**Robotic pool cleaner: product brief**

**Who it is for**
- Owners of in-ground pools up to 6 x 12 m who want floor, walls and waterline scrubbed and vacuumed without hoses.
- Our brand sells it beside our own poolside supplies; a contract maker builds it.

**What it must do**
- Pick up leaves and fine sand, with suction that doesn't fade as dirt collects.
- Draw at least 11 m³/h.
- Travel at 12 m/min or more on the floor, steer itself, and climb to the waterline.
- Sink by itself when set in the water, and lie level.
- Be emptied without touching the dirt. The dirt container lifts out with up to 5.5 kg of water and dirt.

**Limits**
- Storage shelf: 500 wide x 420 long x 370 mm high, without cable.
- Dry mass: 10 kg at most.
- Lifting grip: 131 N, water still draining. Container's handle: 75 N.
- A 12 mm rod must not reach the impeller.
- IP68 at 3 m depth; chlorinated water up to 35 °C; years of sun.

**What it connects to**
- Our supply: 27 V DC, 8 A, or 12 A for ten seconds.
- Our 17 m floating cable: 8 mm thick, two cores of 1.5 mm² and one for data, 0.4 ohm in all.
- At the robot: 24 V, 165 W rated.

**Service**
- Owners replace worn scrubbing parts without opening the body.

**Volume and cost**
- 20,000 a year.
- Factory cost: US$240 or less, without supply and cable.

**The maker**
- An injection moulder with hand assembly.
- Its moulds have straight slides, but no turning or unscrewing cores.
- Sealed units must be leak-tested before they are built in.

# The design

## What the water and the wall ask for

I size the pump for 13 m³/h, to keep slack over the 11 asked. Duct and separator should cost about 1.35 m of head, an estimate, so the water takes 0.0036 m³/s x 9,810 x 1.35 = 48 W. A 105 W brushless motor covers impeller, seal and bearing losses. It draws 5.1 A, two drive motors 0.8 A each and the logic 0.1 A: 6.8 A at 24 V is 163 W.

On a wall something must press the robot on. If the pump throws its water straight up off the back, the jet does it. The outlet guard leaves about 1,760 mm² open, so the water leaves at 2.05 m/s and pushes with 3.6 kg/s x 2.05 = 7.4 N. Against that stand the weight in water and the drag, which I want under 3 N together. A rearward jet would help travel, but wouldn't hold the robot on.

## Separating sand without a filter that clogs

A fine bag is cheapest, but it blinds with sand and the suction fades. One large cyclone in a 240 mm drum doesn't blind, but at 1.1 m/s and 120 mm radius it gives only 1 g. Eighteen small cones, 18 mm in radius at the mouth, give about 7 g at the same speed. Twelve stand in an outer ring and six in an inner one. A 250 micron screen keeps leaves out of them, and the fine dirt slides down a 39 degree funnel onto the canister's door.

## Keeping the electrics out of the canister

A pump motor in the canister would add over 0.7 kg to every emptying and need a wet connector. It stands in a sealed box in the chassis instead. Shaft and impeller lift out with the canister, and two acetal dogs join the shafts. Magnets would spare a lip seal, but they cost more, and the cost aim decides. The sleeve's foot slips over a post on the box before the dogs meet, with 0.1 mm of play a side.

The shaft is 316 stainless. It runs in two 608 bearings of hardened 440C between lip seals.

## Six rollers that drive and scrub

Tracks grip well, but need a brush with a drive of its own. Six ribbed rollers do both jobs. Three on each side share a motor, and the robot steers by the difference in speed.

Rollers of 90 mm at 144 mm pitch make the robot 378 mm long. The 54 mm between them takes one trough for the drive motors and gearboxes, and another for the intake. The middle rollers are 96 mm long rather than 158, which leaves 140 mm between their inner ends for the pump motor's pocket.

## From 3,000 rpm to walking pace

Each 36 mm motor gives 0.045 N m. Three stages of 12:42, one of 11:25 and a step up of 48:29 in the side train make 59:1, so the rollers turn at 51 rpm and the robot travels at 14.4 m/min. At 60% efficiency a side has 0.045 x 59 x 0.6 = 1.6 N m, or 35 N at the roller's rim. Steady climbing needs under 3 N in all. The reserve is for grit, since gears and bushes run open to the pool.

Bought metal gearheads would cost more and need sealing. I mould the gears, in acetal but for the loaded last cluster, which is glass-filled PBT. The third wheel carries 0.045 x 42.9 / 0.021 = 92 N before losses, so the faces widen from 5 to 12 mm along the gearbox. The gearboxes' output axles are stainless hexagon bar, the rollers' axles moulded acetal, and HDPE bushes run in the water.

## A dry box that still loses heat

The pump motor sheds 5.1 x 24 - 105 = 17 W, and I allow 25 W. Through a 2.7 mm plastic lid over its 57 mm flange that would take 25 / (0.3 x 0.00255 / 0.0027) = 88 K. An all-metal box would cure this at too high a price. A 66 mm aluminium plate in the lid touches both flange and pool water, and I expect 10 to 17 K. It also carries the shaft seal and the centring post.

Box and lid are glass-filled PP with a 3 mm EPDM cord between them. Drive shafts leave through lip seals, and motor screws through bonded seals.

## One handle that lifts and locks

The canister stands on two lugs and on the foot of its door. The folded bail hooks two catches on the body and holds the canister down on the inlet's seal; raised, it lets go and becomes the handle. A lever at the front drops the door, so hands stay clean. The hoop at the rear is the lifting grip. Each side takes half of the 131 N, 113 mm behind the middle of two screws that stand 61 mm apart. The couple alone is 65.5 x 113 / 61 = 121 N, and with its share of the lift the rear screw sees about 150 N.

## Weight in water, and trapped air

Six foam floats bring the robot to an estimated 1.7 N heavy and level. With 0.9 N of drag, a wall then asks for a friction of 2.6 / 7.4 = 0.35.

At that weight 170 cm³ of trapped air keeps it afloat. So the plate over the cyclones has two 5 mm vents, the screen's rim has three notches, and each gearbox lid has a vent and a drain.

## Materials and moulds

Covers are ASA for the sun, inner parts mostly ABS, the drum, door and guard clear polycarbonate, the chassis glass-filled PP. Walls are mostly 2.2 to 3 mm.

The maker has no turning cores, so the impeller's blades don't overlap and draw straight, and the gland's thread is tapped afterwards. One side frame serves both sides, and one idler all four places, which saves moulds.

## Cable and leads

The cable enters over the rear deck. A ribbed clamp takes the pull before a gland seals the jacket. Leads from the lid have service loops, so they are plugged in with the lid held 100 mm above the box. No lead crosses a moving joint.

## Assembly and service

The motor box is closed and air-tested, takes its gearboxes, and drops into the chassis as one unit. Intake, duct, cable clamp and apron follow, then the two complete sides, trim, bridge, hoop and rear cover. The rollers go in next, then the canister is seated, and its bail is fitted last.

To change one, the owner prises off the wheel's cap and undoes one screw. Wheel and axle pull out, and the roller unsnaps.

## Check against the brief

Three changes named below, the added air vents, the sun-stable plastics and the relief of the gear teeth, are still missing from the model that follows, and it can't be released without all three.

- **Size:** met, 439 x 378 x 328 mm with the bail folded, for a shelf of 500 x 420 x 370.
- **Dry mass:** met, 8.75 kg of the 10 allowed.
- **Floor speed:** met at rated motor speed, 14.4 m/min against 12. Steering itself rests on the board's inertial sensor and software, and is to be tested.
- **Flow, pick-up and steady suction:** to be tested; 13 m³/h is an estimate.
- **Climbing:** to be tested. Slimy walls may not give a friction of 0.35.
- **Sinking and lying level:** sinking by itself is not met, lying level is to be tested. Set in upright, the robot keeps some air and relies on its jet to go down; rocking it under water lets most of the air out. Every hollow that the pool floods needs vents wherever air gathers, the tops of the canister cover's twelve lobes and the rims of the rollers' ends among them; a dip in a tank must show the others.
- **Emptying, 5.5 kg:** clean hands met, as a lever drops the door; the door's sag under 54 N is to be tested.
- **Grip and handle:** to be tested; the hoop's rear screws see about 150 N each, and the bail's pivots 38 N.
- **12 mm rod:** met; the guard's ring-shaped channels narrow to 8.2 and 9 mm.
- **Supply and cable:** clamp and gland take the 8 mm cable. The rated 163 W rests on assumed motor currents and is to be measured against 165 W. The expected peak of 9.1 A is over the lasting 8 A, so the board must end it within ten seconds; that isn't shown yet.
- **IP68:** to be tested. The pump's lip seal is the likeliest leak.
- **35 °C water:** to be tested; the flange should stay near 50 °C. Chlorine attacks acetal, and pits aluminium beside stainless screws; all acetal parts and the cooling plate must be proved in pool water, or change material.
- **Sun:** not met, and ageing is to be tested; the covers are ASA, but the bail, drum, guard, latch and other outer parts are not. A handle and a finger guard mustn't turn brittle, so all of these need UV-stabilised grades, which cost a little more.
- **Scrubber change:** met, one screw a roller.
- **Maker's limits:** met; straight slides only, and the box is tested before it is built in.
- **Cost at 20,000 a year:** not costed. Moulded gears, shared parts, dogs and the small cooling plate serve it, but parts and labour must still be added up against US$240.

Four weak spots stay open. The third pinion's root sees an estimated 30 MPa, where acetal bears 32 for long, and about 40 at the current limit. The acetal output gear takes 0.045 x 42.9 / 0.00825 = 234 N on its 12 mm face, about 40 MPa at rated torque already. Wider faces or a lower current limit must relieve both before release. About one seating in a hundred may land dog on dog, and the canister is then set down again. About 1% of the flow is drawn over the cooling plate and misses the screen, though not the cyclones. Our brand has yet to be asked whether it takes these last two.

design.py (build123d, millimetres) builds the pieces and their assembly, and ends with product, the parts list, where each made piece names the folder of its shop programs. Its other words: bodies: what moves as one, the first standing still; joins: how the copies of a body hold; joints: a tree, each at 0 in the pose drawn; after: joints that move first; holds_by: the pair that keeps a setting, or hand, or load; stops: copies that meet at the end of a range; couples: gears, screws, belts and cables; rolls: how it runs on the floor; springs: their two ends; cables: drawn only; order: each copy with the way it comes from, and how far; show: about six seconds of the product at work; comes_out: pulls right out; along: threaded on before the wire is fixed; yearly: how many are made in a year; spec: the ratings, loads, sizes and flows of such a product; drives: what moves each axis; tools: tool points with their payload. Part 1 of 4:

FILE: design.py
"""Robotic pool cleaner: six driven rollers under a lift-out canister with 18 hydrocyclones."""
import math
from functools import cache

from build123d import *


# ---------------------------------------------------------------- sizes
WIDTH, HEIGHT = 439, 328
WALL, DRAFT, FINE_DRAFT = 2.5, 1, 0.6
SHUT_OFF = 3  # the lean of an edge along which the halves of a mould shut on each other
COVE, RIB_COVE = 1.2, 0.8  # inside corners between walls, and at thin ribs
SIDES = (1, -1)  # right, left
CUT = Mode.SUBTRACT

# Thread-forming screws: diameter -> (head, head height, clearance hole, pilot hole, boss)
TAPPING = {4.2: (8, 3.5, 4.6, 3.3, 8.2), 3.5: (6.6, 2.9, 3.9, 2.8, 7), 2.9: (5.5, 2.4, 3.2, 2.3, 6)}
CLEAR_D, PILOT_D, BOSS_D = TAPPING[4.2][2:]

# Rollers and wheels
PITCH, AXLE_Z = 144, 45
AXLES = (-PITCH, 0, PITCH)
ROLLER_R, SKIN_R, CORE_R = 45, 33.7, 31.5
ROLLER_END, LONG_ROLLER, SHORT_ROLLER = 166, 158, 96
BLADES, BLADE_ROWS, BLADE_T, BLADE_GAP = 12, 4, 2.4, 3
ROLLER_KEYS, KEY_START = 4, 9
WHEEL_X, WHEEL_R, RIM_R, CAP_R = 193, 39.5, 36.5, 18.5
WHEEL_CAP_FLAT = CAP_R - 0.45
WHEEL_W = WIDTH / 2 - WHEEL_X
WHEEL_SEAT, CAP_LEG = 14, 13.9  # depth of the wheel's hexagon socket, and where its cap's legs hook
SUPPORT_T, SUPPORT_SCREWS, LATCH_D = 9, (8, 27), 12
SHORT_SUPPORT_X = ROLLER_END - SHORT_ROLLER - (ROLLER_END - LONG_ROLLER)
SUPPORTS = [(0, -PITCH, 1), (0, PITCH, -1), (SHORT_SUPPORT_X, 0, 1), (-SHORT_SUPPORT_X, 0, 1)]  # x, y, the way it leans

# Side train, module 2: three roller gears and two idlers
TRAIN_M, ROLLER_TEETH, IDLER_TEETH = 2, 29, 48
IDLER_Y = PITCH / 2
IDLER_Z = AXLE_Z + math.sqrt((TRAIN_M * (ROLLER_TEETH + IDLER_TEETH) / 2) ** 2 - IDLER_Y ** 2)
TRAIN = [*((y, AXLE_Z) for y in AXLES), (-IDLER_Y, IDLER_Z), (IDLER_Y, IDLER_Z)]
TRAIN_X, TRAIN_W = 174.5, 8
JOURNAL_D, BUSH_D, BUSH_L, BUSH_FLANGE = 16, 20, 5.5, 1.5
ROLLER_HEX, AXLE_HEX = 9.5, 9.525
ROLLER_BORE, ROLLER_HUB, ROLLER_PILOT = 7, 18, 30  # depths of the round seat, the hexagonal seat and the screw's boss in a roller's end

# Gearbox: three stages 12:42 of module 1 and one 11:25 of module 1.5 on two axes
PINION_TEETH, WHEEL_TEETH, FINAL_M, FINAL_TEETH, OUTPUT_TEETH, SHIFT = 12, 42, 1.5, 11, 25, 0.3
STACK = (PINION_TEETH + WHEEL_TEETH) / 2
GEARBOX_X, GEARBOX_L, GEARBOX_R, GEARBOX_PILOT = 92.5, 46, 25, 17.2
PINION_X, BELL_X, STAGE_X, OUTPUT_X = 93, 100, (94, 105.8, 111.7), 123.5
CLUSTER_L, WHEEL_FACE, THIRD_FACE, FINAL_FACE = 17.4, 5, 11, 12  # the faces widen with the torque
PIN_D, PIN_L, PIN_IN_LID = 5, 55, 0.8
GATE_R, FINAL_GATE_R, GATE_ROOM = 10, 5.6, 0.8  # where the gears are gated, and the relief that faces a gate's vestige
AXLE_X, NOSE_L, AXLE_L, OUTPUT_SEAT = 100.2, 25.8, 85, 8
GEARBOX_SCREWS = [(s * 28.3, z) for s in SIDES for z in (10, 35)]
GEARBOX_TAB, GEARBOX_WEB = (102, 45), 3.2
GEARBOX_VENT_D, GEARBOX_VENT_R = 3, 21.3  # vent and drain in the lid, flush with the top and the bottom of the case's room

# Chassis and side frames
FLOOR_Z, DECK_Z, FRAME_X = 14, 94.5, 166.5
UNDER_DECK = DECK_Z - WALL
TROUGH, ARCH_R, POCKET = 24.2, 47, 56
LUG_X, LEDGE_SCREW, LEDGE_RIB, SEAT, TAB_T = 154, (125, 28), 17, 0.8, 3
COVER_SCREWS, COVER_SEAT_X, COVER_NEST, FRAME_KEY = [(-108, 24), (108, 24), (0, 110)], 176, 3, (4, 8)
NEST_TRAVEL = 0.8  # each way, along the slots in which the cover's bosses nest
APRON_SCREWS = [(120, 119, DECK_Z), (72, 120, 118)]  # x, y from the middle, height of the seat
DUCT_SCREWS = [(s * 57, y) for s in SIDES for y in (102, 116)]
CABLE_D, CABLE_X, CLAMP_Y, CLAMP_SPAN = 8, -96, 108, 11
CLAMP_L, CLAMP_BELL, CLAMP_PITCH, CLAMP_BITE = 22, 7, 8, 1.4

# Motor box
BOX_Z, BOX_STEM, BOX_REAR, BOX_BAR, BOX_END = 18, 44, 37, 21.4, 85
LID_T, LID_RIB, DOME_Z, DOME_X, CORD_D, CORD_GROOVE = 2.7, 7, 119.5, 33.5, 3, 2.25
LID_SCREWS = [(0, 43.5), *((s * x, y) for s in SIDES for x, y in ((28, -100), (82, -100), (82, -44), (50.5, -29), (50.5, 22)))]
BOX_EARS = [(s * 65, y) for s in SIDES for y in (-22, 40)]
MOTOR_X, MOTOR_D, MOTOR_L, MOTOR_HOLES, MOTOR_SHAFT, MOTOR_PILOT, MOTOR_PAD_D = 80.9, 35.8, 57, 25, 4, 10, 32
PUMP_Z, PUMP_D, PUMP_L, PUMP_HOLES, PUMP_SHAFT, PUMP_PILOT = DOME_Z - 4.2, 57, 62, 38, 8, 25
PUMP_SEAL_Z, PUMP_SEAL_D, GUIDE_Z, GUIDE_D, GLAND_AT = 123, 22, 135, 28.4, (-39, -45, 108.4)
COOLER_D, COOLER_FOOT, COOLER_RIM, COOLER_PLAY = 66, 45.7, 1.4, 0.1  # the cooling plate; its play over the lid lets its foot seat on the motor
COOLER_Z, COOLER_RING, COOLER_PEG, COOLER_PEG_D = PUMP_Z + LID_T, (49, 2), (0, -30), 3  # its seat on the lid, the O-ring there, and the peg that keys it
BOARD_AT, BOARD_SIZE, BOARD_T = (0, -29, 29), (76, 112), 1.6
BOARD_HOLES = [(s * 33, y) for s in SIDES for y in (51, -19)]  # all behind the drive motors, where a driver reaches them
BOARD_RESTS = [(s * 33, -51) for s in SIDES]
LAMP_Y, LAMP_Z, LAMP_HOLES, LAMP_SIZE = -50, 109, 14, (38, 20)

# Intake and duct
SLOT_X, SLOT_Y, DUCT_X, DUCT_Y, DUCT_TOP, DUCT_CORNER = 137, 19.5, 51.5, (50.3, 127.6, 156.5), 163.8, 10
DUCT_Z, DUCT_FOAM = DECK_Z + 2, 3  # it stands on four seats, and squeezes its gasket by a third
NECK_X, SILL_X, INLET_FOAM = DUCT_X - 3.1, DUCT_X + 1, 6.5

# White frame. Barrel rows: z, half width, front length, front fullness, rear length, rear fullness
BARREL = [(0, 201, 420, 2.2, 420, 2.2), (25, 202.5, 428, 2.2, 428, 2.2), (50, 203, 428, 2.2, 428, 2.2), (75, 202.5, 408, 2.2, 408, 2.2),
          (100, 200.5, 360, 2.2, 360, 2.25), (125, 196.5, 294, 2.15, 302, 2.35), (150, 190.5, 238, 2.1, 251, 2.55), (175, 183, 201, 2.03, 216, 2.85),
          (200, 175.5, 183, 1.96, 197, 3.2), (225, 171, 177, 1.92, 189, 3.45), (250, 169.5, 175.5, 1.9, 186, 3.6), (275, 169, 175, 1.9, 185, 3.6),
          (300, 168.5, 175, 1.9, 184, 3.6)]
# Edges of the two wings: z and half width at the waist, then (length, slope, fullness) in front and behind
WING_UNDER = (158, 172, (171, 0.505, 1.85), (178, 0.6, 3.4))
WING_RIDGE = (181, 201, (178, 0.415, 1.85), (191, 0.525, 3.3))
WING_TOP = (228, 160.5, (164, 0.225, 1.85), (176, 0.395, 3.8))
V_Z, FRONT_RISE, REAR_RISE = WING_TOP[0], WING_TOP[2][1], WING_TOP[3][1]
SEAM_Z, ARM_Y, WAIST_Y, WAIST_Z, NOSE_R = 88, 138, 61, 152, 35
# Arms and waist: z, end face y, x where its bevel starts, and a point (x, y) further along the bevel
PEDESTAL = [(78, 132, 196, 212, 92), (SEAM_Z, ARM_Y, 194, 212, 96), (WAIST_Z, WAIST_Y, 174, 200, 22), (205, WAIST_Y, 156, 182, 24)]
WINDOW_BLENDS = [((170, -49, 187), 8), ((175, 43, 186), 6)]  # where a wing's bevel runs into the waist's on the skin, and the radius
COVER_COVES = [(199, 0, 89), (198, -IDLER_Y, 20), (198, IDLER_Y, 20)]  # inside a cover: over the middle wheel, and along the belly
COVER_X, RECESS_X, RECESS_R, SEAM_GAP = 169.3, 191.5, 41, 0.3
BUSH_X = RECESS_X - BUSH_L - 1
OPENING = [(COVER_X, 0), (COVER_X, 100), (145, 131), (145, 192)]  # half of the bay between the sides: x, z
BRIDGE_SEAM = [(-320, SEAM_Z), (-112, SEAM_Z), (-5, 178), (0, 188), (0, 395), (-320, 395)]
HOOP_SEAM = [(132, 198), (320, 198), (320, 395), (53, 395)]
TRIM, TRIM_LIP, TRIM_Z, TRIM_FOOT = (142, 153, 1.95, 160, 4), (151.5, 158, 1.85, 171, 3.9), 149, (61.2, 60)
# Bridge and hoop reach into the side covers with two tongues each:
# x of their middle, y and z of their screws, the way along y and the rise of their draw, their thickness at the tip and their height
BRIDGE_TONGUE, HOOP_TONGUE = (151.3, ((14, 196),), -1, 20, 2.6, 16), (147.8, ((42, 208), (92, 243)), 1, 27, 2.2, 28)
TONGUE_DRAFT, TRIM_PAD_X = 0.55, 136.7
FLOAT_X, FLOAT_PEG, FLOAT_PEG_D = 148, (18, 163), 13  # y and z of the peg
BAY_PEG, BAY_PEG_D, BAY_PEG_L = (38, 120), 4.4, 22  # y and z of the side frame's two pegs
GUIDE_Y, SEAT_Z, CATCH = -30, 156, (-5, 215)

# Apron: half of its lower and of its upper edge (x, y)
APRON_Z, SHELF_Z, WELL_R, ROLLER_ROOM = 86, 140, 131, 2 * ROLLER_R + 3
APRON_FOOT = [(0, 166), (40, 163.5), (80, 157), (112, 149.5), (135, 143.5), (155, 140), (175, 138)]
APRON_TOP = [(0, 140), (40, 134.5), (80, 118), (107, 98), (128, 81), (150, 74), (175, 72.5)]
DIMPLE_ROWS, DIMPLE_COLUMNS, DIMPLE_DEPTH, BADGE = 8, 18, 0.5, 28
POD_X, POD_T, POD_PEGS = -156, 33, [(-131, 96, SHELF_Z), (-131, 114, 128)]  # pegs: x, y, z of the tip

# Canister
FOAM_T, FOAM_GAP, DOOR_FOAM, DOOR_GAP = 2, 1.3, 6, 3.8  # sponge seals, free and squeezed
COLLAR_FOOT, COLLAR_Z, COLLAR_R = 238, 241, 128
DOOR_Z, RIM_Z, DRUM_TOP, DRUM_R, DRUM_TOP_R = 122, 146.4, COLLAR_FOOT - FOAM_GAP, 122.8, 124.6
DOOR_WALL, DOOR_RIM_Z, DOOR_RIBS, DOOR_SWING = 3, 141.5, 24, 178.5
SPIGOT_Z, SEAL_R, SEAL_Z, SEAL_D = 158, 117.6, 150.6, 4  # the door's spigot, and the step on it that carries the cord
DOOR_HUB_Z, DOOR_HUB_R, CUP_FOOT_R = 168, (22, 28.6), 42
BLEEDS, BLEED_D, BLEED_R = 4, 3, 21.1  # holes in the sleeve's plate, over the door's hub
HINGE_X, HINGE_Y, HINGE_Z, HINGE_D, EAR_T = 56, 130, 147, 4, 4
INLET_Z, INLET = 168, [(-68, 96), (-68, 157), (54, 157), (82, 130), (95, 77), (60, 60)]
MOUTH = (-47, 47, 131, 152)
FLAP_SCREWS, FLAP_T = [(-57, 139.5), (-57, 149)], 1.5
COLLAR_SCREWS = [*((130.5 * math.cos(math.radians(a)), 130.5 * math.sin(math.radians(a))) for a in (30, 150, 235, 305)), (-73.5, 148)]
LOBES, LOBE_R, INNER_CYCLONES, INNER_R = 12, 105, 6, 60
LOBE_ANGLES = [(k + 0.5) * 360 / LOBES for k in range(LOBES)]
INNER_ANGLES = [k * 360 / INNER_CYCLONES for k in range(INNER_CYCLONES)]
BLOCK_Z, PLATE_Z, TIP_Z, CONE_WALL, CUP_R = 263, 184, 181.5, 2.2, 100.7
CONE = [(BLOCK_Z - WALL, 41, 0), (COLLAR_Z, 35, 2.2), (222, 24, 7.4), (TIP_Z, 10.2, 13.8)]  # z, diameter, how far an outer cone leans in
FINDER_Z, FINDER_D, FINDER_BORE, FINDER_TIP = BLOCK_Z + 1, 20, 17, 238
VENTS, VENT_D, VENT_R, VENT_ANGLE = 2, 5, 43, 17  # air vents in the finder plate, over the inlets of inner cyclones
CAP_Z, CAP_FLAT, ROOF_Z, NECK_Z, PUMP_R, OUTLET_R = BLOCK_Z + 3, 113.4, 290, 315, 31, 28
STACK_SCREW_R, POST_R, COVER_SCREW_R = 104.3, 72, 52
SCREEN = ((103, 178), (112, 222))  # outer radius and z of its lower and upper edge
SCREEN_WINDOW, SCREEN_RIBS, MESH_T = (186, 218), 12, 0.3
SCREEN_VENTS, SCREEN_VENT_W, SCREEN_VENT_H = 3, 8, 4  # notches in the screen's upper rim
IMPELLER_BLADES, BLADE_LEAD, BLADE_SPAN, IMPELLER_HUB_R = 5, 42, 62, 13  # a screw surface: 12 degrees at the tip and 27 at the hub
IMPELLER_Z = (293.5, 302, 313.5)  # the hub's foot, the blades' middle and the hub's top
DOG_Z, DOG_HUB, DOG_BORE, DOG_PIN, DOG_TOOTH, DOG_RIDGE = 131, 14.9, 12.4, 6, 57, 0.1
# Two 608 bearings between two lip seals; the upper one is pressed in and locates the shaft, the lower one floats
BEARING_Z, BEARING_SEATS, BEARING_W, BEARING_FLOAT, SPINDLE_Z = (180, 262), (22.02, 21.92), 7, 1, (172, 278)
SHAFT_D, SHAFT_BAR, CLIP_GROOVE, PILOT_Z, PILOT_L, PIN_ACCESS = 8, 9.525, (6, 0.74), 125, 13, 5
SHAFT_Z, CROSS_PINS, CROSS_PIN_D = (SPINDLE_Z[0] - DOG_BORE, 320), (SPINDLE_Z[0] - DOG_PIN, 297), 2.5
# One lobe of the cover: z, inner and outer radius, half width, and how far its surface faces up
LOBE = [(260, 82, 128.5, 23.5, 0), (272, 79, 127.5, 22.8, 0.12), (283, 75, 125, 21.3, 0.28), (292, 71, 121, 19.2, 0.52),
        (298.5, 69, 114.5, 16.8, 0.78), (302.5, 70, 106.5, 13.5, 0.94), (304.5, 73, 97, 8.5, 1)]
COVER_WALL, COVER_TOP, LOBE_FULLNESS = 2.2, 319.5, 2.4
PIVOT_X, PIVOT_Z, PIVOT_D, PIVOT_L, BAIL_TOP = 130.5, 280, 13, 9, 301
BAIL_STOP = 4.7  # half the thickness of the lug that stops the raised bail
BAIL_EDGE = [(16, PIVOT_Z), (42, 285), (150, 288)]  # the folded bail's lower edge: y, z
LATCH_AT, LATCH_SWING, LATCH_Y, HOOK_Z, SPRING_AT = (-3, 184), 14, -127, 163.5, (-8, -132, 199)
MOUNT = (-10, 24, 157, 170, 212, -126, -139)  # the latch's mount: left, right, foot of its leg, its lower and upper edge, back, front
SPRING_L, SPRING_D, SPRING_WIRE = 18, 6, 0.6


# ---------------------------------------------------------------- sketches, planes and features
def poly(points, r=0):
    """A polygon with all corners rounded by r; a point (x, y, radius) rounds its own corner."""
    corners = [tuple(p)[:2] for p in points]
    face = Face(Wire.make_polygon(corners))
    face = face if face.normal_at().Z > 0 else Face(Wire.make_polygon(corners[::-1]))
    for x, y, radius in (p for p in map(tuple, points) if len(p) > 2 and p[2]):
        face = face.fillet_2d(radius, [face.vertices().sort_by_distance((x, y))[0]])
    return face.fillet_2d(r, face.vertices()) if r else face


def rect(x0, x1, y0, y1, r=0):
    return poly([(x0, y0), (x1, y0), (x1, y1), (x0, y1)], r)


def disc(d, x=0, y=0):
    return Face(Wire.make_circle(d / 2, Plane((x, y, 0))))


def hexagon(af):
    return poly(ring(af / math.sqrt(3), 6))


def ring(r, count, start=0):
    return [polar(r, start + k * 360 / count) for k in range(count)]


def polar(r, angle):
    return r * math.cos(math.radians(angle)), r * math.sin(math.radians(angle))


def four(x, y):
    return [(s * x, t * y) for s in SIDES for t in SIDES]


def mirrored(half):
    """A whole outline from its half at +x."""
    return [*half, *((-x, y) for x, y in half[::-1] if x)]


def merged(*faces):
    return faces[0].fuse(*faces[1:]).faces()[0]


def sector(r0, r1, start, end):
    """A part of a ring between two angles."""
    arcs = [Edge.make_three_point_arc(*(polar(r, a) for a in (start, (start + end) / 2, end))) for r in (r1, r0)]
    face = Face(Wire([*arcs, *(Edge.make_line(polar(r0, a), polar(r1, a)) for a in (start, end))]))
    return face if face.normal_at().Z > 0 else -face


def obround(d, a, b):
    """A slot of width d between the centres a and b."""
    a, b = Vector(*a), Vector(*b)
    along = (b - a).normalized() * (d / 2)
    out = Vector(along.Y, -along.X)
    return Face(Wire([Edge.make_line(a + out, b + out), Edge.make_three_point_arc(b + out, b + along, b - out),
                      Edge.make_line(b - out, a - out), Edge.make_three_point_arc(a - out, a - along, a + out)]))


def level(z, x=0, y=0, turn=0):
    return Plane((x, y, z), x_dir=(*polar(1, turn), 0), z_dir=(0, 0, 1))


def across(x, y=0, z=0):
    """A plane whose sketch is drawn in y and z, and which faces +x."""
    return Plane((x, y, z), x_dir=(0, 1, 0), z_dir=(1, 0, 0))


def frontal(y, x=0, z=0):
    """A plane whose sketch is drawn in x and z, and which faces the front."""
    return Plane((x, y, z), x_dir=(1, 0, 0), z_dir=(0, -1, 0))


def around(z, angles):
    return [level(z, turn=a) for a in angles]


def spaced(count, start=0):
    return [start + k * 360 / count for k in range(count)]


def pattern(solid, at, mode=Mode.ADD):
    copies = [plane.location * s for plane in (at if isinstance(at, list) else [at]) for s in solid.solids()]
    if mode != Mode.PRIVATE:
        add(copies, mode=mode)
    return copies[0] if len(copies) == 1 else copies


def pad(sketch, at, height, draft=DRAFT, mode=Mode.ADD):
    """Extrudes a sketch from each plane, backward if height is negative; it narrows by the draft as it goes."""
    solid = extrude(sketch, abs(height), dir=(0, 0, 1), taper=draft, mode=Mode.PRIVATE).solid()
    return pattern(solid if height > 0 else solid.mirror(Plane.XY), at, mode)


def spin(points, at=Plane.XY, mode=Mode.ADD):
    """Revolves an outline of (r, z) about the normal of each plane."""
    return pattern(revolve(Plane.XZ * poly(points), Axis.Z, mode=Mode.PRIVATE), at, mode)


def post(d, at, height, draft=FINE_DRAFT, mode=Mode.ADD):
    """A round boss, d across at its root."""
    return spin([(0, 0), (d / 2, 0), (d / 2 - lean(height, draft), height), (0, height)], at, mode)


def bore(d, at, depth, draft=0):
    """A hole, d across at its mouth."""
    return post(d, at, depth, draft, CUT)


def roots(builder, z):
    """The edges round all that stands free on the level face at z, or hangs from it."""
    faces = builder.faces().filter_by(Plane.XY).filter_by_position(Axis.Z, z - 0.01, z + 0.01)
    return [edge for face in faces for wire in face.inner_wires() for edge in wire.edges()]


def rounded(solid, z, r=COVE):
    """A solid with its edges at the height z rounded."""
    return solid.fillet(r, solid.edges().filter_by_position(Axis.Z, z - 0.01, z + 0.01))


def lean(height, draft=FINE_DRAFT):
    return abs(height) * math.tan(math.radians(draft))


def ruled(sketches, mode=Mode.ADD):
    return loft(sketches, ruled=True, mode=mode).solid()


def oval_point(angle, half, front, n_front, rear, n_rear):
    c, s = polar(1, angle)
    length, n = (rear, n_rear) if s > 0 else (front, n_front)
    r = (abs(c) ** n + abs(s) ** n) ** (-1 / n)
    return half * r * c, length * r * s


def oval(z, half, front, n_front, rear, n_rear, grow=0):
    """A level outline round the canister; a fullness of 2 is an ellipse, and 4 a rounded square."""
    points = [(*oval_point(a, half + grow, front + grow, n_front, rear + grow, n_rear), z) for a in spaced(32, 90)]
    return Face(Wire([Edge.make_spline(points, periodic=True, parameters=list(range(33)))]))


def half_oval(z, half, length, slope, n, way):
    """The front (way -1) or rear half of such an outline, on a plane that rises from the waist."""
    points = [(x, way * y, z + slope * y) for x, y in (oval_point(k * 180 / 16, half, length, n, length, n) for k in range(1, 16))]
    ends = (half, 0, z), (-half, 0, z)
    return Face(Wire([Edge.make_spline([ends[0], *points, ends[1]], parameters=list(range(17))), Edge.make_line(ends[1], ends[0])]))


def inset(points, t):
    """A polygon, given counter-clockwise, with every side moved in by t."""
    corners = [Vector(*p) for p in points]
    normals = [Vector(0, 0, 1).cross(b - a).normalized() for a, b in zip(corners, corners[1:] + corners[:1])]
    return [tuple(p + (a + b) * (t / (1 + a.dot(b))))[:2] for p, a, b in zip(corners, normals[-1:] + normals, normals)]


def depth_to(solid, plane):
    """How far it is from a plane's origin along its normal to where it leaves the solid."""
    return max((p - plane.origin).dot(plane.z_dir) for p, _ in solid.find_intersection_points(Axis(plane.origin, plane.z_dir)))


# ---------------------------------------------------------------- the white frame and what is cut from it
def housing_outline(t, top):
    """The side housing round the three axles in y and z, t inside the skin; top is the half of its upper edge."""
    r, belly, nose = NOSE_R - t, (33, 21 + t), Vector(PITCH, AXLE_Z)
    heel, brow = nose + Vector(*polar(r, -92)), nose + Vector(*polar(r, 62))
    bump = Vector(*polar(r, -56)) + Vector(0, AXLE_Z)
    flip = lambda p: Vector(-Vector(p).X, Vector(p).Y)
    edges = [Edge.make_three_point_arc(flip(bump), (0, AXLE_Z - r), bump)]
    for side in (Vector, flip):
        edges.append(Edge.make_three_point_arc(side(heel), side(nose + Vector(r, 0)), side(brow)))
        for run in ([bump, belly, heel], [brow, *top]):
            edges += [Edge.make_line(side(a), side(b)) for a, b in zip(run, run[1:])]
    face = Face(Wire([*edges, Edge.make_line(top[-1], flip(top[-1]))]))
    return face if face.normal_at().Z > 0 else -face


def wing(t, way):
    """The front (way -1) or rear wing with its two bevels, t inside the skin."""
    sections = []
    for (z, half, *ends), up, shrink in ((WING_UNDER, 1.15 * t - 1.5, 45), (WING_UNDER, 1.15 * t, 0.45 * t), (WING_RIDGE, 0, 1.4 * t),
                                         (WING_TOP, -1.05 * t, 0.4 * t), (WING_TOP, 1.5 - 1.05 * t, 45)):
        length, slope, n = ends[way > 0]
        sections.append(half_oval(z + up, half - shrink, length - shrink, slope, n, way))
    return ruled(sections, Mode.PRIVATE)


def pedestal(t):
    """Arms and waist between the wings and the side housings, t inside the skin."""
    sections = []
    for z, y, x, bevel_x, bevel_y in PEDESTAL:
        y, bevel_y = (y - 1.3 * t if z < WAIST_Z else y - 1.1 * t), bevel_y - 0.7 * t
        x, bevel_x = x - 0.5 * t, bevel_x - 0.85 * t
        half = [(0, -y - lean(x, 1.2)), (x, -y), (bevel_x, -bevel_y), (bevel_x, bevel_y), (x, y), (0, y + lean(x, 1.2))]
        sections.append(level(z - 0.4 * t * (z == WAIST_Z)) * poly(mirrored(half)))
    return ruled(sections, Mode.PRIVATE)


@cache
def frame_body(t):
    """The whole white frame as one solid, t inside its skin."""
    with BuildPart() as body:
        add([pedestal(t), wing(t, -1), wing(t, 1)])
        top = [(ARM_Y - 0.4 - 0.6 * t, SEAM_Z - 0.6 - t), (ARM_Y - 8, SEAM_Z - 0.6 - t)]
        housing = pad(housing_outline(t, top), across(165), 50, 1.2, Mode.PRIVATE)
        add([housing, housing.mirror(Plane.YZ)])
        loft([oval(*row, grow=-t) for row in BARREL], mode=Mode.INTERSECT)
        for (x, y, z), r in () if t else WINDOW_BLENDS:
            fillet([body.edges().sort_by_distance((s * x, y, z))[0] for s in SIDES], r)
        recess = [(0, -t), (RECESS_R + t, -t, COVE + t), (RECESS_R + t + 2, 25), (0, 25)]
        spin(recess, [Plane((s * RECESS_X, y, AXLE_Z), z_dir=(s, 0, 0)) for s in SIDES for y in AXLES], CUT)
        if t == WALL:
            fillet([body.edges().sort_by_distance((s * x, y, z))[0] for s in SIDES for x, y, z in COVER_COVES], COVE)
    return body.part.solid()


def trim_cone(grow, z0=TRIM_Z - 1, z1=HEIGHT):
    """The room inside the blue trim, grown by so much."""
    return ruled([oval(z, *TRIM, grow=grow + math.copysign(lean(z - V_Z, DRAFT), z - V_Z)) for z in (z0, z1)], Mode.PRIVATE)


def v_band(low, high):
    """The slab between two heights over the V that the top of the frame makes."""
    line = [(-200, V_Z + 200 * FRONT_RISE), (0, V_Z), (200, V_Z + 200 * REAR_RISE)]
    return pad(poly([*((y, z + low) for y, z in line), *((y, z + high) for y, z in line[::-1])]), across(-220), 440, 0, Mode.PRIVATE)


def bay(grow=0):
    """The bay between the two sides, from front to rear."""
    return pad(poly(mirrored([(x + grow, z) for x, z in OPENING])), frontal(220), 440, 0, Mode.PRIVATE)


def lip_room(grow, low, high):
    return (pad(oval(0, *TRIM_LIP, grow=grow), level(V_Z - 20), 120, 0, Mode.PRIVATE) & v_band(low, high)).solid()


def frame_rooms():
    """What is cut out of the frame: the bay, the room for the trim, and the rebate for the trim's lip."""
    return bay(), trim_cone(WALL + SEAM_GAP), lip_room(SEAM_GAP, -7, 10)


@cache
def frame_shell():
    with BuildPart() as shell:
        add(frame_body(0))
        add(frame_body(WALL), mode=CUT)
        for room in frame_rooms():
            add(room, mode=CUT)
    return shell.part


def seam_block(outline, gap):
    """What lies beyond a seam of the side covers, whose edges lean for the mould."""
    return ruled([across(x) * poly(inset(outline, gap - (COVER_X - abs(x)) * lean(1, SHUT_OFF))) for x in (-240, 0, 240)], Mode.PRIVATE)


def waist_spot(side, y, z):
    """A screw's seat on the inside of the trim's waist; the plane faces outward."""
    half, front, n_front, rear, n_rear = TRIM
    length, n = (rear, n_rear) if y > 0 else (front, n_front)
    grow = math.copysign(lean(z - V_Z, DRAFT), z - V_Z)
    x = (half + grow) * (1 - abs(y / (length + grow)) ** n) ** (1 / n)
    return Plane((side * (x - 0.03), y, z), x_dir=(0, 0, 1), z_dir=(side, 0, 0))


def skin_boss(seat, d=BOSS_D, hole=PILOT_D, draft=FINE_DRAFT, gusset=0):
    """A boss with a blind hole, which reaches from a plane to the frame's wall; its four gussets stand so far off its axis."""
    length = depth_to(frame_body(WALL), seat)
    with BuildPart(mode=Mode.PRIVATE) as boss:
        post(d + 2 * lean(length + 8, draft), seat.offset(length + 8), -length - 8, draft)
        for turn in (0, 90) if gusset else ():
            ruled([seat.offset(along).location * Rot(Z=turn) * rect(-t, t, -high, high)
                   for along, t, high in ((0.6, 0.8, 3.6), (length + 14, 0.8 + lean(length + 14), gusset))])
        add(frame_body(WALL / 2), mode=Mode.INTERSECT)
        bore(hole, seat, length - 0.8, FINE_DRAFT)
    return boss.part


@cache
def cover_bosses():
    """Screw bosses, the float's peg, and the seats of the outer bushes: blind at the idlers and through at the wheels."""
    screws = [*(skin_boss(across(COVER_SEAT_X, y, z)) for y, z in COVER_SCREWS),
              *(skin_boss(across(outer + 0.05, y, z), gusset=13) for tongue in (BRIDGE_TONGUE, HOOP_TONGUE) for _, outer, y, z in tongue_seats(tongue))]
    peg = skin_boss(across(FLOAT_X - 3, *FLOAT_PEG), FLOAT_PEG_D, FLOAT_PEG_D - 4)
    return [*screws, peg, *(skin_boss(across(BUSH_X, y, z), BUSH_D + 2 * WALL, BUSH_D, DRAFT) for y, z in TRAIN[3:]),
            *post(BUSH_D + 2 * WALL, [across(BUSH_X + BUSH_L, y, AXLE_Z) for y in AXLES], -BUSH_L, DRAFT, Mode.PRIVATE)]


def cover_seams():
    return [seam_block(BRIDGE_SEAM, -SEAM_GAP / 2), seam_block(HOOP_SEAM, -SEAM_GAP / 2)]


@cache
def make_right_cover():
    with BuildPart() as cover:
        add(frame_shell())
        pad(rect(-220, 220, 0, HEIGHT), across(100), 130, 0, Mode.INTERSECT)
        add(cover_seams(), mode=CUT)
        add(cover_bosses())
        bore(BUSH_D, [across(BUSH_X, y, AXLE_Z) for y in AXLES], 10, FINE_DRAFT)
    return cover.part


def make_left_cover():
    """The mirror image of the right one; its peg stays empty."""
    with BuildPart() as cover:
        add(mirror(make_right_cover(), Plane.YZ, mode=Mode.PRIVATE))
    return cover.part


def draw_of(tongue):
    """The direction in which the bridge or the hoop leaves its mould."""
    way, rise = tongue[2:4]
    along, up = polar(1, rise)
    return Vector(0, way * along, up)


def tongue_seats(tongue):
    """At each screw of a tongue: x of its inner and of its outer face, y and z."""
    x, screws, *_, thick, _ = tongue
    halves = [thick / 2 + lean((Vector(0, *screw) - Vector(0, *screws[0])).dot(draw_of(tongue)), TONGUE_DRAFT) for screw in screws]
    return [(x - half, x + half, *screw) for half, screw in zip(halves, screws)]


@cache
def tongues(tongue):
    (x, screws, *_, thick, high), draw, length = tongue, draw_of(tongue), 160
    near, far = Vector(x, *screws[0]), Vector(x, *screws[-1])
    start = (near + far - draw * (far - near).dot(draw)) / 2  # the screws lie equally far off its middle line
    with BuildPart(mode=Mode.PRIVATE) as plate:
        half, wide = (size / 2 + lean(length, TONGUE_DRAFT) for size in (thick, high))
        pad(rect(-half, half, -wide, wide), Plane(start + draw * length, x_dir=(1, 0, 0), z_dir=draw), -length - 8, TONGUE_DRAFT)
        add(frame_body(WALL / 2), mode=Mode.INTERSECT)
        bore(CLEAR_D, [across(x - 3, y, z) for y, z in screws], 6)
    return [plate.part, plate.part.mirror(Plane.YZ)]


def frame_end(seam, tongue):
    with BuildPart() as end:
        add(frame_shell())
        add(seam_block(seam, SEAM_GAP / 2), mode=Mode.INTERSECT)
        add(tongues(tongue))
    return end.part


def make_bridge():
    return frame_end(BRIDGE_SEAM, BRIDGE_TONGUE)


def make_hoop():
    return frame_end(HOOP_SEAM, HOOP_TONGUE)


def trim_screws():
    """The seats of the screws into the covers: two through the bridge's tongues, four through the hoop's."""
    (bridge,), (near, far) = BRIDGE_TONGUE[1], HOOP_TONGUE[1]
    return [*(waist_spot(s, *bridge) for s in SIDES), *(waist_spot(s, *near).offset(-0.1) for s in SIDES),
            *(Plane((s * TRIM_PAD_X, *far), z_dir=(s, 0, 0)) for s in SIDES)]


def trim_outline():
    """The trim from the side, in y and z: the V on top, the two windows below."""
    (under_z, _, (_, front, _), (_, rear, _)), (front_y, rear_y) = WING_UNDER, TRIM_FOOT
    upright = lambda y, slope: y + (under_z + y * slope - TRIM_Z) / (1 / lean(1, SHUT_OFF) - slope)  # y where a window's edge meets the wing
    a, b = upright(front_y, front), upright(rear_y, rear)
    return [(-200, under_z + 200 * front), (-a, under_z + a * front), (-front_y, TRIM_Z), (rear_y, TRIM_Z), (b, under_z + b * rear),
            (200, under_z + 200 * rear), (200, V_Z + 200 * REAR_RISE), (0, V_Z), (-200, V_Z + 200 * FRONT_RISE)]


def make_trim():
    with BuildPart() as trim:
        add([trim_cone(WALL), lip_room(0, -WALL, 5)])
        # Returns that close the front windows' upright edges
        pad(rect(-144.6, 144.6, -WAIST_Y - 0.4, -WAIST_Y + 2.8), level(188), TRIM_Z - 188, 0.7)
        # Two ribs beside each screw carry the tongues
        for tongue in (BRIDGE_TONGUE, HOOP_TONGUE):
            for x, _, y, z in tongue_seats(tongue):
                for s, t in four(1, 1):
                    pad(rect(s * 130, s * (x + lean(40 - 0.8 * tongue[-1]) - 0.05), y + t * 2.4, y + t * 5.2), level(z + 40), -46, FINE_DRAFT)
        add(trim_cone(0, TRIM_Z - 5, HEIGHT + 5), mode=CUT)
        y, z = HOOP_TONGUE[1][-1]
        add([pad(rect(s * (TRIM_PAD_X - lean(36)), s * 145, y - 4.8, y + 4.8), level(z - 40), 46, FINE_DRAFT, Mode.PRIVATE) & trim_cone(WALL / 2) for s in SIDES])
        pad(poly(trim_outline()), across(-170), 340, 0, Mode.INTERSECT)
        # Guides for the drum's lugs, with the seat that the canister stands on
        guides = [ruled([level(SEAT_Z + up) * rect(s * x, s * 142, GUIDE_Y + t * near, GUIDE_Y + t * far)
                         for up, x, near, far in ((-3.2, 128.5, 4.7, 7.9), (23, 129, 5.1, 7.6), (29, 130.5, 6.3, 7.5))], Mode.PRIVATE) for s, t in four(1, 1)]
        guides += [pad(rect(s * 129, s * 142, GUIDE_Y - 5.5, GUIDE_Y + 5.5), level(SEAT_Z - 3), 3, 0, Mode.PRIVATE) for s in SIDES]
        add([g & trim_cone(WALL / 2) for g in guides])
        catches = [waist_spot(s, *CATCH) for s in SIDES]
        post(BOSS_D, [c.offset(1) for c in catches], 6.8)
        bore(PILOT_D + 0.1, [c.offset(8) for c in catches], -9, FINE_DRAFT)
        bore(CLEAR_D - 0.1, [s.offset(-1) for s in trim_screws()], 7)
    return trim.part


def apron_body(t, way=-1):
    """The apron (way -1) or the rear cover as a solid, t inside its skin."""
    sections = []
    for edge, z, back in ((APRON_FOOT, APRON_Z - 0.4 * t, 0.88 * t), (APRON_TOP, SHELF_Z - t, 0.55 * t)):
        points = [(x, way * (y - back * (1 + x / 700)), z) for x, y in edge]
        points = [*((-x, y, z) for x, y, z in points[:0:-1]), *points]
        corners = [points[-1], (points[-1][0], way * 20, z), (points[0][0], way * 20, z), points[0]]
        curve = Edge.make_spline(points, parameters=list(range(len(points))))
        sections.append(Face(Wire([curve, *(Edge.make_line(a, b) for a, b in zip(corners, corners[1:]))])))
    return ruled(sections, Mode.PRIVATE)


def apron_outline():
    """The apron from the front: it fills the bay between the arms. Its upright edges lean, as the mould's halves shut there."""
    side, (_, knee), (waist, neck) = COVER_X - SEAM_GAP, *OPENING[1:3]
    return poly(mirrored([(side, APRON_Z - 2), (side - lean(knee - APRON_Z + 2, SHUT_OFF), knee), (waist - 0.5, neck - 0.2),
                          (waist - 0.5 - lean(SHELF_Z + 2 - neck, SHUT_OFF), SHELF_Z + 2)]))


def apron_shell(way):
    add(apron_body(0, way))
    add(apron_body(WALL, way), mode=CUT)
    pad(apron_outline(), frontal(way * 40), -way * 150, 0, Mode.INTERSECT)
    bore(2 * WELL_R, level(SHELF_Z + 1), -10)
    bore(ROLLER_ROOM, across(-180, way * PITCH, AXLE_Z), 360)
    for x, y, z in APRON_SCREWS:
        for seat in (level(z, s * x, way * y) for s in SIDES):
            length = depth_to(apron_body(WALL, way), seat)
            add(post(BOSS_D + 0.5, seat.offset(length + 8), -length - 8, mode=Mode.PRIVATE) & apron_body(WALL / 2, way))
            bore(PILOT_D, seat, length - 0.5, FINE_DRAFT)


@cache
def apron_face():
    return min(apron_body(0).faces(), key=lambda f: f.center().Y)


def apron_spot(u, v):
    """A plane on the apron's face: u from -1 (left) to 1, v from 0 (foot) to 1."""
    face = apron_face()
    flip = face.position_at(0, 0).X > 0
    p = face.position_at((1 - u if flip else 1 + u) / 2, v)
    normal = face.normal_at(p)
    return Plane(p, x_dir=Vector(0, 0, 1).cross(normal), z_dir=normal)


def badge_seat():
    return apron_spot(0, 0.54).offset(-1)


def dimples():
    """Hexagonal dimples in staggered columns; they swell toward the arms and fade toward the badge and the edges."""
    for column in range(DIMPLE_COLUMNS):
        k = column / (DIMPLE_COLUMNS - 1)
        u = 0.16 + 0.55 * k + 0.23 * k ** 2.4
        for row in range(DIMPLE_ROWS - column % 2):
            v = (row + 0.8 + column % 2 / 2) / (DIMPLE_ROWS + 0.6)
            size = 1.5 + 5.6 * math.exp(-((k - 0.64) / 0.4) ** 2 - ((v - 0.55) / 0.55) ** 2)
            spot = apron_spot(u, v)
            edge = min(OPENING[1][0], OPENING[1][0] - (spot.origin.Z - OPENING[1][1]) * 0.8)
            if 28 + 50 * abs(v - 0.5) < spot.origin.X < edge - size - 2:
                yield from ((size, apron_spot(s * u, v)) for s in SIDES)


def make_apron():
    with BuildPart() as apron:
        apron_shell(-1)
        add([pad(hexagon(size + 1.2), spot.offset(DIMPLE_DEPTH), -2 * DIMPLE_DEPTH, 45, Mode.PRIVATE) for size, spot in dimples()], mode=CUT)
        half = BADGE / 2 + 0.2
        ruled([badge_seat() * rect(-half, half, -half, half, 1), badge_seat().offset(2) * rect(-half - 0.6, half + 0.6, -half - 0.6, half + 4.4, 1)], CUT)
    return apron.part


def make_badge():
    with BuildPart() as badge:
        pad(rect(-BADGE / 2, BADGE / 2, -BADGE / 2, BADGE / 2, 1), Plane.XY, 1.6, 3)
        post(BADGE - 5, level(1.6), 0.6, 30)
    return badge.part


def rear_cover_windows():
    """A window for the duct and a notch for the cable, both open so that the cover slides off to the rear."""
    return [pad(duct_plan(100, -2.2), level(SHELF_Z + 2), APRON_Z + 2 - SHELF_Z, mode=Mode.PRIVATE),
            pad(rect(CABLE_X - 6.5, CABLE_X + 6.5, 130, 170, 4), level(SHELF_Z), APRON_Z - 1 - SHELF_Z, mode=Mode.PRIVATE)]


def pod_pegs(play=0):
    """The two pegs that the rear float is glued on."""
    return post(5 + play, [level(z - 28, x, y) for x, y, z in POD_PEGS], 28, DRAFT, Mode.PRIVATE)


def make_rear_cover():
    with BuildPart() as cover:
        apron_shell(1)
        add(rear_cover_windows(), mode=CUT)
        # The duct's window meets the sloping wall at a shallow angle, so its lower edge is rounded
        fillet(max((edge for edge in cover.edges(Select.NEW) if abs((edge @ 0.5).X) < DUCT_X - DUCT_CORNER), key=lambda edge: (edge @ 0.5).Z), 0.6)
        add([peg - apron_body(WALL / 2, 1) for peg in pod_pegs()])
    return cover.part


def make_pod():
    """The rounded white float behind the left side."""
    with BuildPart() as pod:
        with BuildSketch(mode=Mode.PRIVATE) as outline:
            with BuildLine():
                Polyline((96, 206), (66, 187), (66, 155), (126, 107))
                ThreePointArc((126, 107), (138, 160), (96, 206))
            make_face()
            fillet(outline.vertices(), 7)
        pad(outline.face(), across(POD_X + POD_T), -POD_T, 2)
        fillet(pod.faces().sort_by(Axis.X)[0].edges(), 5)
        add(pod_pegs(0.1), mode=CUT)
    return pod.part


# Six floats of closed-cell foam leave the robot level and 1.7 N heavier than water, so that its jet holds it on a wall
def make_side_float():
    """In the right waist, against the rear float on the left."""
    with BuildPart() as block:
        ruled([level(z) * rect(-half, half, low, high, 6) for z, half, low, high in ((-2, 54, -27, 20), (19, 50, -26, 19), (27, 34, -25, 14))])
        bore(FLOAT_PEG_D - 0.4, level(-2, FLOAT_PEG[0]), 30)
    return block.part

def make_bay_float():
    """One on each side frame's pegs, over its ledge and bevelled under the door; the notches let a driver reach the ledge's screws."""
    (x, y), inner, low, high = LEDGE_SCREW, 108, DECK_Z + 5, SHELF_Z - 6
    with BuildPart() as block:
        pad(rect(-46, 46, low, high, 3), across(FRAME_X), inner - FRAME_X)
        pad(rect(-76, 76, low + 8, high, 3), across(FRAME_X), GEARBOX_X + GEARBOX_L + 1 - FRAME_X)
        pad(poly([(inner - 1, high - 13), (inner + 11, high + 1), (inner - 1, high + 1)]), frontal(50), 100, 0, CUT)
        for s in SIDES:
            pad(rect(s * y - 5, s * y + 5, low - 2, high + 2), across(inner), x + 6 - inner, mode=CUT)
            pad(rect(s * LEDGE_RIB - 2.8, s * LEDGE_RIB + 2.8, low - 2, DECK_Z + 25), across(inner), FRAME_X - inner, mode=CUT)
            bore(BAY_PEG_D - 0.4, across(FRAME_X, s * BAY_PEG[0], BAY_PEG[1]), -BAY_PEG_L - 1, FINE_DRAFT)
    return block.part


def make_front_float():
    """It fills the room under the apron, on the two towers."""
    x, y, z = APRON_SCREWS[1]
    with BuildPart() as block:
        pad(rect(-88, 88, -170, -107.5, 5), level(DECK_Z), z - DECK_Z)
        pad(rect(-x + 12, x - 12, -170, -111, 5), level(z), SHELF_Z - 4 - z, 20)
        add(apron_body(WALL + 1), mode=Mode.INTERSECT)
        pad(rect(-16, 16, -137, -WELL_R + 2, 2), level(SHELF_Z - 4), 4 - WALL)  # it backs the apron's shelf where the canister stands on it
        bore(14.2, [level(DECK_Z, s * x, -y) for s in SIDES], z - DECK_Z, DRAFT)
        pad(obround(10, *((0, d - PITCH) for d in SUPPORT_SCREWS)), level(DECK_Z), 4.5, 2, CUT)
    return block.part


# ---------------------------------------------------------------- chassis, side frames, intake and duct
def trough_section(t, top):
    """The front trough in y and z about its middle, t inside its skin; it flares round the rollers."""
    r = ARCH_R + t
    knee, belly, brow = (Vector(IDLER_Y, AXLE_Z) + Vector(*polar(r, a)) for a in (179, 156, 133))
    foot, lip = Vector(TROUGH - t, FLOOR_Z + t), Vector(brow.X + lean(top - brow.Y, 2), top)
    flip = lambda p: Vector(-p.X, p.Y)
    edges = [Edge.make_line(foot, flip(foot)), Edge.make_line(lip, flip(lip))]
    for side in (Vector, flip):
        edges += [Edge.make_line(side(foot), side(knee)), Edge.make_three_point_arc(side(knee), side(belly), side(brow)), Edge.make_line(side(brow), side(lip))]
    return Face(Wire(edges))


def troughs(t, top, half=FRAME_X):
    """Both troughs and the motor pocket between them, t inside their skin."""
    flare, floor = lean(top - FLOOR_Z - t, DRAFT), FLOOR_Z + t
    rear = poly(mirrored([(TROUGH - t, floor), (TROUGH - t + flare, top)]))
    pocket = poly(mirrored([(POCKET - t, floor), (POCKET - t + flare, top)]))
    return [pad(trough_section(t, top), across(-half, -IDLER_Y), 2 * half, 0, Mode.PRIVATE), pad(rear, across(-half, IDLER_Y), 2 * half, 0, Mode.PRIVATE),
            pad(pocket, frontal(IDLER_Y), PITCH, 0, Mode.PRIVATE)]


def support_screws():
    return [(x, y + way * d) for x, y, way in SUPPORTS for d in SUPPORT_SCREWS]


def gearbox_tabs():
    return [(s * GEARBOX_TAB[0], -IDLER_Y + t * GEARBOX_TAB[1]) for s in SIDES for t in SIDES]


def clamp_screws():
    return [(CABLE_X + s * CLAMP_SPAN, CLAMP_Y) for s in SIDES]


def deck_bosses():
    return [*gearbox_tabs(), *four(*LEDGE_SCREW), *BOX_EARS, *DUCT_SCREWS, *clamp_screws()]


def boss_length(x):
    """Under the deck; shorter over the rollers."""
    return 8.5 if 60 < abs(x) < 100 else 7


def chassis_windows():
    """Openings in the floor: the intake's slot with a notch for its sill, the window under the motor box, and four drains."""
    return [rect(-SLOT_X - 0.4, SLOT_X + 0.4, IDLER_Y - SLOT_Y - 0.4, IDLER_Y + SLOT_Y + 0.4), rect(-SILL_X - 0.5, SILL_X + 0.5, IDLER_Y, IDLER_Y + TROUGH - WALL - 0.1),
            rect(-40, 40, -IDLER_Y - 6, -IDLER_Y + 15, 2),
            *(rect(x - 4, x + 4, y - 3, y + 3) for x, y in four(24, 38))]


def trough_rooms(top, half):
    """The rooms in the troughs and the pocket, with round corners at the floor."""
    rooms = zip(troughs(WALL, top, half), (Axis.X, Axis.X, Axis.Y))
    return [room.fillet(COVE, room.edges().filter_by(along).group_by(Axis.Z)[0]) for room, along in rooms]


def chassis_ends():
    """The room between the troughs' open ends, which lean in under the deck."""
    return pad(rect(-FRAME_X, FRAME_X, -170, 170), level(DECK_Z), FLOOR_Z - 1 - DECK_Z, SHUT_OFF, Mode.PRIVATE)


def make_chassis():
    with BuildPart() as chassis:
        deck = [(16, -149), (90, -138), (FRAME_X, -122), (FRAME_X, 122), (90, 138), (DUCT_X, 142)]
        pad(merged(poly(mirrored(deck)), duct_plan(100)), level(UNDER_DECK), WALL, 0)
        add(troughs(0, UNDER_DECK))
        under = chassis.edges().filter_by(Axis.X).filter_by_position(Axis.Z, UNDER_DECK - 0.01, UNDER_DECK + 0.01)
        fillet(under.filter_by_position(Axis.Y, -120, 120), COVE)
        add(chassis_ends(), mode=Mode.INTERSECT)
        bosses = deck_bosses()
        for x, y in bosses:
            post(BOSS_D, level(UNDER_DECK, x, y), -boss_length(x), DRAFT)
        add(trough_rooms(DECK_Z + 1, FRAME_X + 1), mode=CUT)
        # Cradles for the two gearboxes
        cradle = poly(mirrored([(TROUGH - 1.5, 0), (TROUGH - 1, 36), (17, 36), (8, 30.6)]))
        for x in (s * (GEARBOX_X + d) for s in SIDES for d in (6, GEARBOX_L - 6)):
            rib = pad(rect(-1.2, 1.2, -TROUGH, TROUGH), level(FLOOR_Z + WALL, x, -IDLER_Y), 36, FINE_DRAFT, Mode.PRIVATE)
            add(rib & pad(cradle, across(x - 2, -IDLER_Y, FLOOR_Z + WALL), 4, 0, Mode.PRIVATE))
            fillet([edge for edge in chassis.edges(Select.NEW) if abs((edge % 0.5).X) < 0.5], RIB_COVE)
        # Towers under the apron and the rear cover
        x, y, z = APRON_SCREWS[1]
        towers = [level(UNDER_DECK, *p) for p in four(x, y)]
        post(14.6, towers, z - UNDER_DECK, DRAFT)
        fillet(chassis.edges(Select.NEW).filter_by_position(Axis.Z, DECK_Z - 0.01, DECK_Z + 0.01), COVE)
        bore(10, towers, z - DECK_Z, DRAFT)
        bore(CLEAR_D, [level(UNDER_DECK, *p) for p in (*four(x, y), *four(*APRON_SCREWS[0][:2]), *support_screws())], 30)
        # Raised seats for the duct, the gearboxes' tabs, and the side frames' ledges and lugs
        post(BOSS_D, [level(DECK_Z, *p) for p in DUCT_SCREWS], DUCT_Z - DECK_Z, 0)
        post(BOSS_D, [level(DECK_Z, *p) for p in (*gearbox_tabs(), *four(*LEDGE_SCREW))], SEAT, 0)
        post(BOSS_D, [level(FLOOR_Z + WALL, *p) for p in four(LUG_X, IDLER_Y)], SEAT, 0)
        bore(PILOT_D, [level(DUCT_Z if (x, y) in DUCT_SCREWS else DECK_Z + SEAT, x, y) for x, y in bosses], -14, FINE_DRAFT)
        bore(CLEAR_D, [level(FLOOR_Z, *p) for p in four(LUG_X, IDLER_Y)], WALL + SEAT)
        # Two ribs under the cable's clamp, and a notch for each side frame's key
        pad(rect(-3.6, 3.6, -1.2, 1.2), [level(DECK_Z, CABLE_X, CLAMP_Y + s * CLAMP_PITCH / 2) for s in SIDES], CLAMP_BITE, 20)
        half, deep = FRAME_KEY[0] / 2 + 0.05, FRAME_KEY[1] + 1
        notch = [(half + 1, FRAME_X), (half, FRAME_X - 1), (half, FRAME_X - deep)]
        pad(poly(mirrored(notch)), around(UNDER_DECK, spaced(2, 90)), WALL, 0, CUT)
        for window in chassis_windows():
            pad(window, level(FLOOR_Z), WALL + COVE, 0, CUT)
    return chassis.part


def nest_slot(width):
    return obround(width, (-NEST_TRAVEL, 0), (NEST_TRAVEL, 0))


def nest_seats(x):
    """Planes at the cover's screws, each with its x along the slot."""
    return [Plane((x, y, z), x_dir=(0, 1, 0) if y else (0, 0, 1), z_dir=(1, 0, 0)) for y, z in COVER_SCREWS]


def make_side_frame():
    """The wall that carries one side's gears; it is the same on both sides."""
    outer = FRAME_X + WALL
    with BuildPart() as frame:
        pad(housing_outline(1, [(126, 88), (72, 133)]), across(FRAME_X), WALL, 0)
        post(BUSH_D + 2 * WALL, [across(outer, y, z) for y, z in TRAIN], BUSH_L - WALL, DRAFT)
        bore(BUSH_D, [across(FRAME_X + BUSH_L, y, z) for y, z in TRAIN], -BUSH_L, FINE_DRAFT)
        # The cover's three bosses nest in slots, which line its bushes up with the frame's however the two have shrunk:
        # the lower two lie level and set its height, the upper one stands upright and sets it fore and aft
        pad(nest_slot(13), nest_seats(FRAME_X), COVER_SEAT_X + COVER_NEST - FRAME_X)
        pad(nest_slot(BOSS_D + 0.1), nest_seats(COVER_SEAT_X), COVER_NEST, -FINE_DRAFT, CUT)
        pad(nest_slot(BOSS_D + 1.7), nest_seats(COVER_SEAT_X + COVER_NEST), -1, 45, CUT)
        pad(nest_slot(9), nest_seats(FRAME_X), COVER_SEAT_X - FRAME_X - WALL, mode=CUT)
        pad(nest_slot(CLEAR_D), nest_seats(FRAME_X), 10, 0, CUT)
        post(BAY_PEG_D, [across(FRAME_X, s * BAY_PEG[0], BAY_PEG[1]) for s in SIDES], -BAY_PEG_L)
        # Ribs between the bearings
        for a, b in ((0, 3), (1, 3), (1, 4), (2, 4)):
            way = (Vector(*TRAIN[b]) - Vector(*TRAIN[a])).normalized() * (BUSH_D / 2 + 1.6)
            pad(obround(2, Vector(*TRAIN[a]) + way, Vector(*TRAIN[b]) - way), across(outer), 2.4)
        # The ledge that lies on the deck with its key in the deck's notch, and the lugs that stand in the troughs
        x, y = LEDGE_SCREW
        root = lean(FRAME_X - x - 4)
        pad(rect(-y - 8, y + 8, DECK_Z + SEAT - root, DECK_Z + SEAT + TAB_T + root), across(FRAME_X), x - 7 - FRAME_X, FINE_DRAFT)
        pad(rect(-FRAME_KEY[0] / 2, FRAME_KEY[0] / 2, UNDER_DECK, DECK_Z + 2), across(FRAME_X), -FRAME_KEY[1], FINE_DRAFT)
        for s in SIDES:
            rib = pad(rect(s * LEDGE_RIB - 1.3, s * LEDGE_RIB + 1.3, DECK_Z + 2, DECK_Z + 24), across(FRAME_X), -36, FINE_DRAFT, Mode.PRIVATE)
            add(rib & pad(poly([(FRAME_X, DECK_Z), (FRAME_X, DECK_Z + 23), (FRAME_X - 35, DECK_Z + 2)]), frontal(40), 80, 0, Mode.PRIVATE))
            bore(CLEAR_D, level(DECK_Z, x, s * y), 6)
            foot, lug = FLOOR_Z + WALL + SEAT - lean(FRAME_X - LUG_X - 4), s * IDLER_Y
            pad(rect(lug - 21, lug + 21, foot, foot + 8), across(FRAME_X), WALL, 0)
            pad(rect(lug - 21, lug + 21, foot, foot + 3), across(FRAME_X), LUG_X - 4.1 - FRAME_X, FINE_DRAFT)
            pad(rect(lug - 3.9, lug + 3.9, foot, foot + 16), across(FRAME_X), LUG_X - 4.1 - FRAME_X, FINE_DRAFT)
            pad(rect(lug - 1.7, lug + 1.7, foot + 2.6, foot + 13.6), across(outer), LUG_X + 4 - outer, FINE_DRAFT, CUT)
            bore(PILOT_D + 0.1, level(foot - 0.1, LUG_X, lug), 14.2, FINE_DRAFT)
    return frame.part


def nozzle(t, past=0):
    """The fan from the slot up to the duct, t inside its skin."""
    rows = [(FLOOR_Z - WALL - past, SLOT_X), (FLOOR_Z + 6, SLOT_X - 0.2), (48, 84), (80, DUCT_X - 2), (DUCT_Z + 2 + past, NECK_X)]
    half = lambda z: SLOT_Y - t - lean(z - FLOOR_Z + 2 * WALL, DRAFT)
    return ruled([level(z, 0, IDLER_Y) * rect(-x + t * k, x - t * k, -half(z), half(z)) for (z, x), k in zip(rows, (1, 1.6, 2, 1.15, 1))], Mode.PRIVATE)


def sill_y():
    """From within the neck's rear wall to 0.3 short of the trough's."""
    rise = lean(UNDER_DECK - FLOOR_Z - WALL, DRAFT)
    return IDLER_Y + SLOT_Y - rise - 1.2, IDLER_Y + TROUGH - WALL + rise - 0.3


def make_intake():
    with BuildPart() as intake:
        pad(rect(-LUG_X - 9, LUG_X + 9, IDLER_Y - TROUGH, IDLER_Y + TROUGH, 3), level(FLOOR_Z - WALL), WALL, 0)
        add(nozzle(0))
        # A sill level with the deck closes the trough behind the neck, and carries the duct's floor on
        front, rear = sill_y()
        pad(poly([(front, UNDER_DECK - 0.5), (rear, UNDER_DECK), (rear, DECK_Z), (front, DECK_Z)]), across(-SILL_X), 2 * SILL_X, 0)
        add(nozzle(2.2, 0.5), mode=CUT)
        pad(rect(2.4 - NECK_X, NECK_X - 2.4, IDLER_Y, rear), level(DUCT_Z + 3), DECK_Z - DUCT_Z - 3, mode=CUT)
        # A low skirt round the slot
        pad(rect(-LUG_X - 9, LUG_X + 9, IDLER_Y - TROUGH, IDLER_Y + TROUGH, 3), level(FLOOR_Z - WALL), -2.5)
        pad(rect(-LUG_X - 7, LUG_X + 7, IDLER_Y - TROUGH + 2, IDLER_Y + TROUGH - 2, 1.5), level(FLOOR_Z - WALL), -2.5, 0, CUT)
        bore(CLEAR_D, [level(FLOOR_Z, s * LUG_X, IDLER_Y) for s in SIDES], -WALL)
    return intake.part


def duct_plan(front, t=0):
    """The duct from above, t inside its skin; its rear corners are round."""
    x, rear, r = DUCT_X - t, DUCT_Y[2] - t, DUCT_CORNER - t
    return poly([(-x, front), (x, front), (x, rear, r), (-x, rear, r)])


def duct_body(t, past=0):
    """The tunnel under the canister and the riser behind it, t inside their skin; the tunnel's roof climbs with the door's cone."""
    front, riser, rear = DUCT_Y
    roof = DOOR_Z - 2 - t
    outline = [(front + t, DUCT_Z - past), (rear + 5, DUCT_Z - past), (rear + 5, DUCT_TOP - t), (riser + t + 0.5, DUCT_TOP - t), (riser + t, 139.5 - 0.5 * t, 12 + t),
               (104 + 0.4 * t, roof, 20 + t), (front + t + 0.4, roof, 16 - t)]
    plan = pad(duct_plan(front - 5, t), level(DUCT_Z - 1), DUCT_TOP - DUCT_Z + 2, mode=Mode.PRIVATE)
    return (pad(poly(outline), across(-60), 120, 0, Mode.PRIVATE) & plan).solid()


def mouth(grow=0):
    """The opening from the duct into the drum."""
    x0, x1, y0, y1 = MOUTH
    return poly([(x0 - grow, y0 - grow, 1 + grow), (x1 + grow, y0 - grow, 1 + grow), (x1 + grow, y1 + grow, 5.5 + grow), (x0 - grow, y1 + grow, 5.5 + grow)])


def duct_foot():
    return merged(poly(mirrored([(DUCT_X + 11, DUCT_Y[0] - 1.5), (DUCT_X + 11, 134), (DUCT_X, 140)])), duct_plan(100))


def make_duct():
    with BuildPart() as duct:
        pad(duct_foot(), level(DUCT_Z), WALL, 0)
        add(duct_body(0))
        room = duct_body(2.2, 1)
        corners = room.edges().filter_by_position(Axis.Z, DUCT_Z, DUCT_TOP - 3).filter_by_position(Axis.Y, 0, DUCT_Y[1] + 3)  # between roof and sides
        add(room.fillet(COVE, corners.filter_by(Axis.X, reverse=True)), mode=CUT)
        pad(mouth(), level(DUCT_TOP), -2.2, 0, CUT)
        bore(CLEAR_D, [level(DUCT_Z, x, y) for x, y in DUCT_SCREWS], WALL)
    return duct.part


def make_duct_gasket():
    """One frame under the duct's foot: it lies on the deck and the sill, and grips the front and the sides of the intake's neck."""
    with BuildPart() as gasket:
        pad(duct_foot(), Plane.XY, DUCT_FOAM, 0)
        pad(duct_plan(IDLER_Y - 17.5, 3.5), Plane.XY, DUCT_FOAM, 0, CUT)
        for s in SIDES:
            pad(rect(s * (DUCT_X + 1), s * (DUCT_X + 20), 97, 121, 2), Plane.XY, DUCT_FOAM, 0, CUT)
    return gasket.part


def make_inlet_seal():
    """Sponge, which the seated canister squeezes from 6.5 to 4.2; it is drawn free, into both of its faces."""
    with BuildPart() as seal:
        pad(mouth(3.6), Plane.XY, INLET_FOAM)
        pad(mouth(), level(INLET_FOAM), -INLET_FOAM, mode=CUT)
    return seal.part
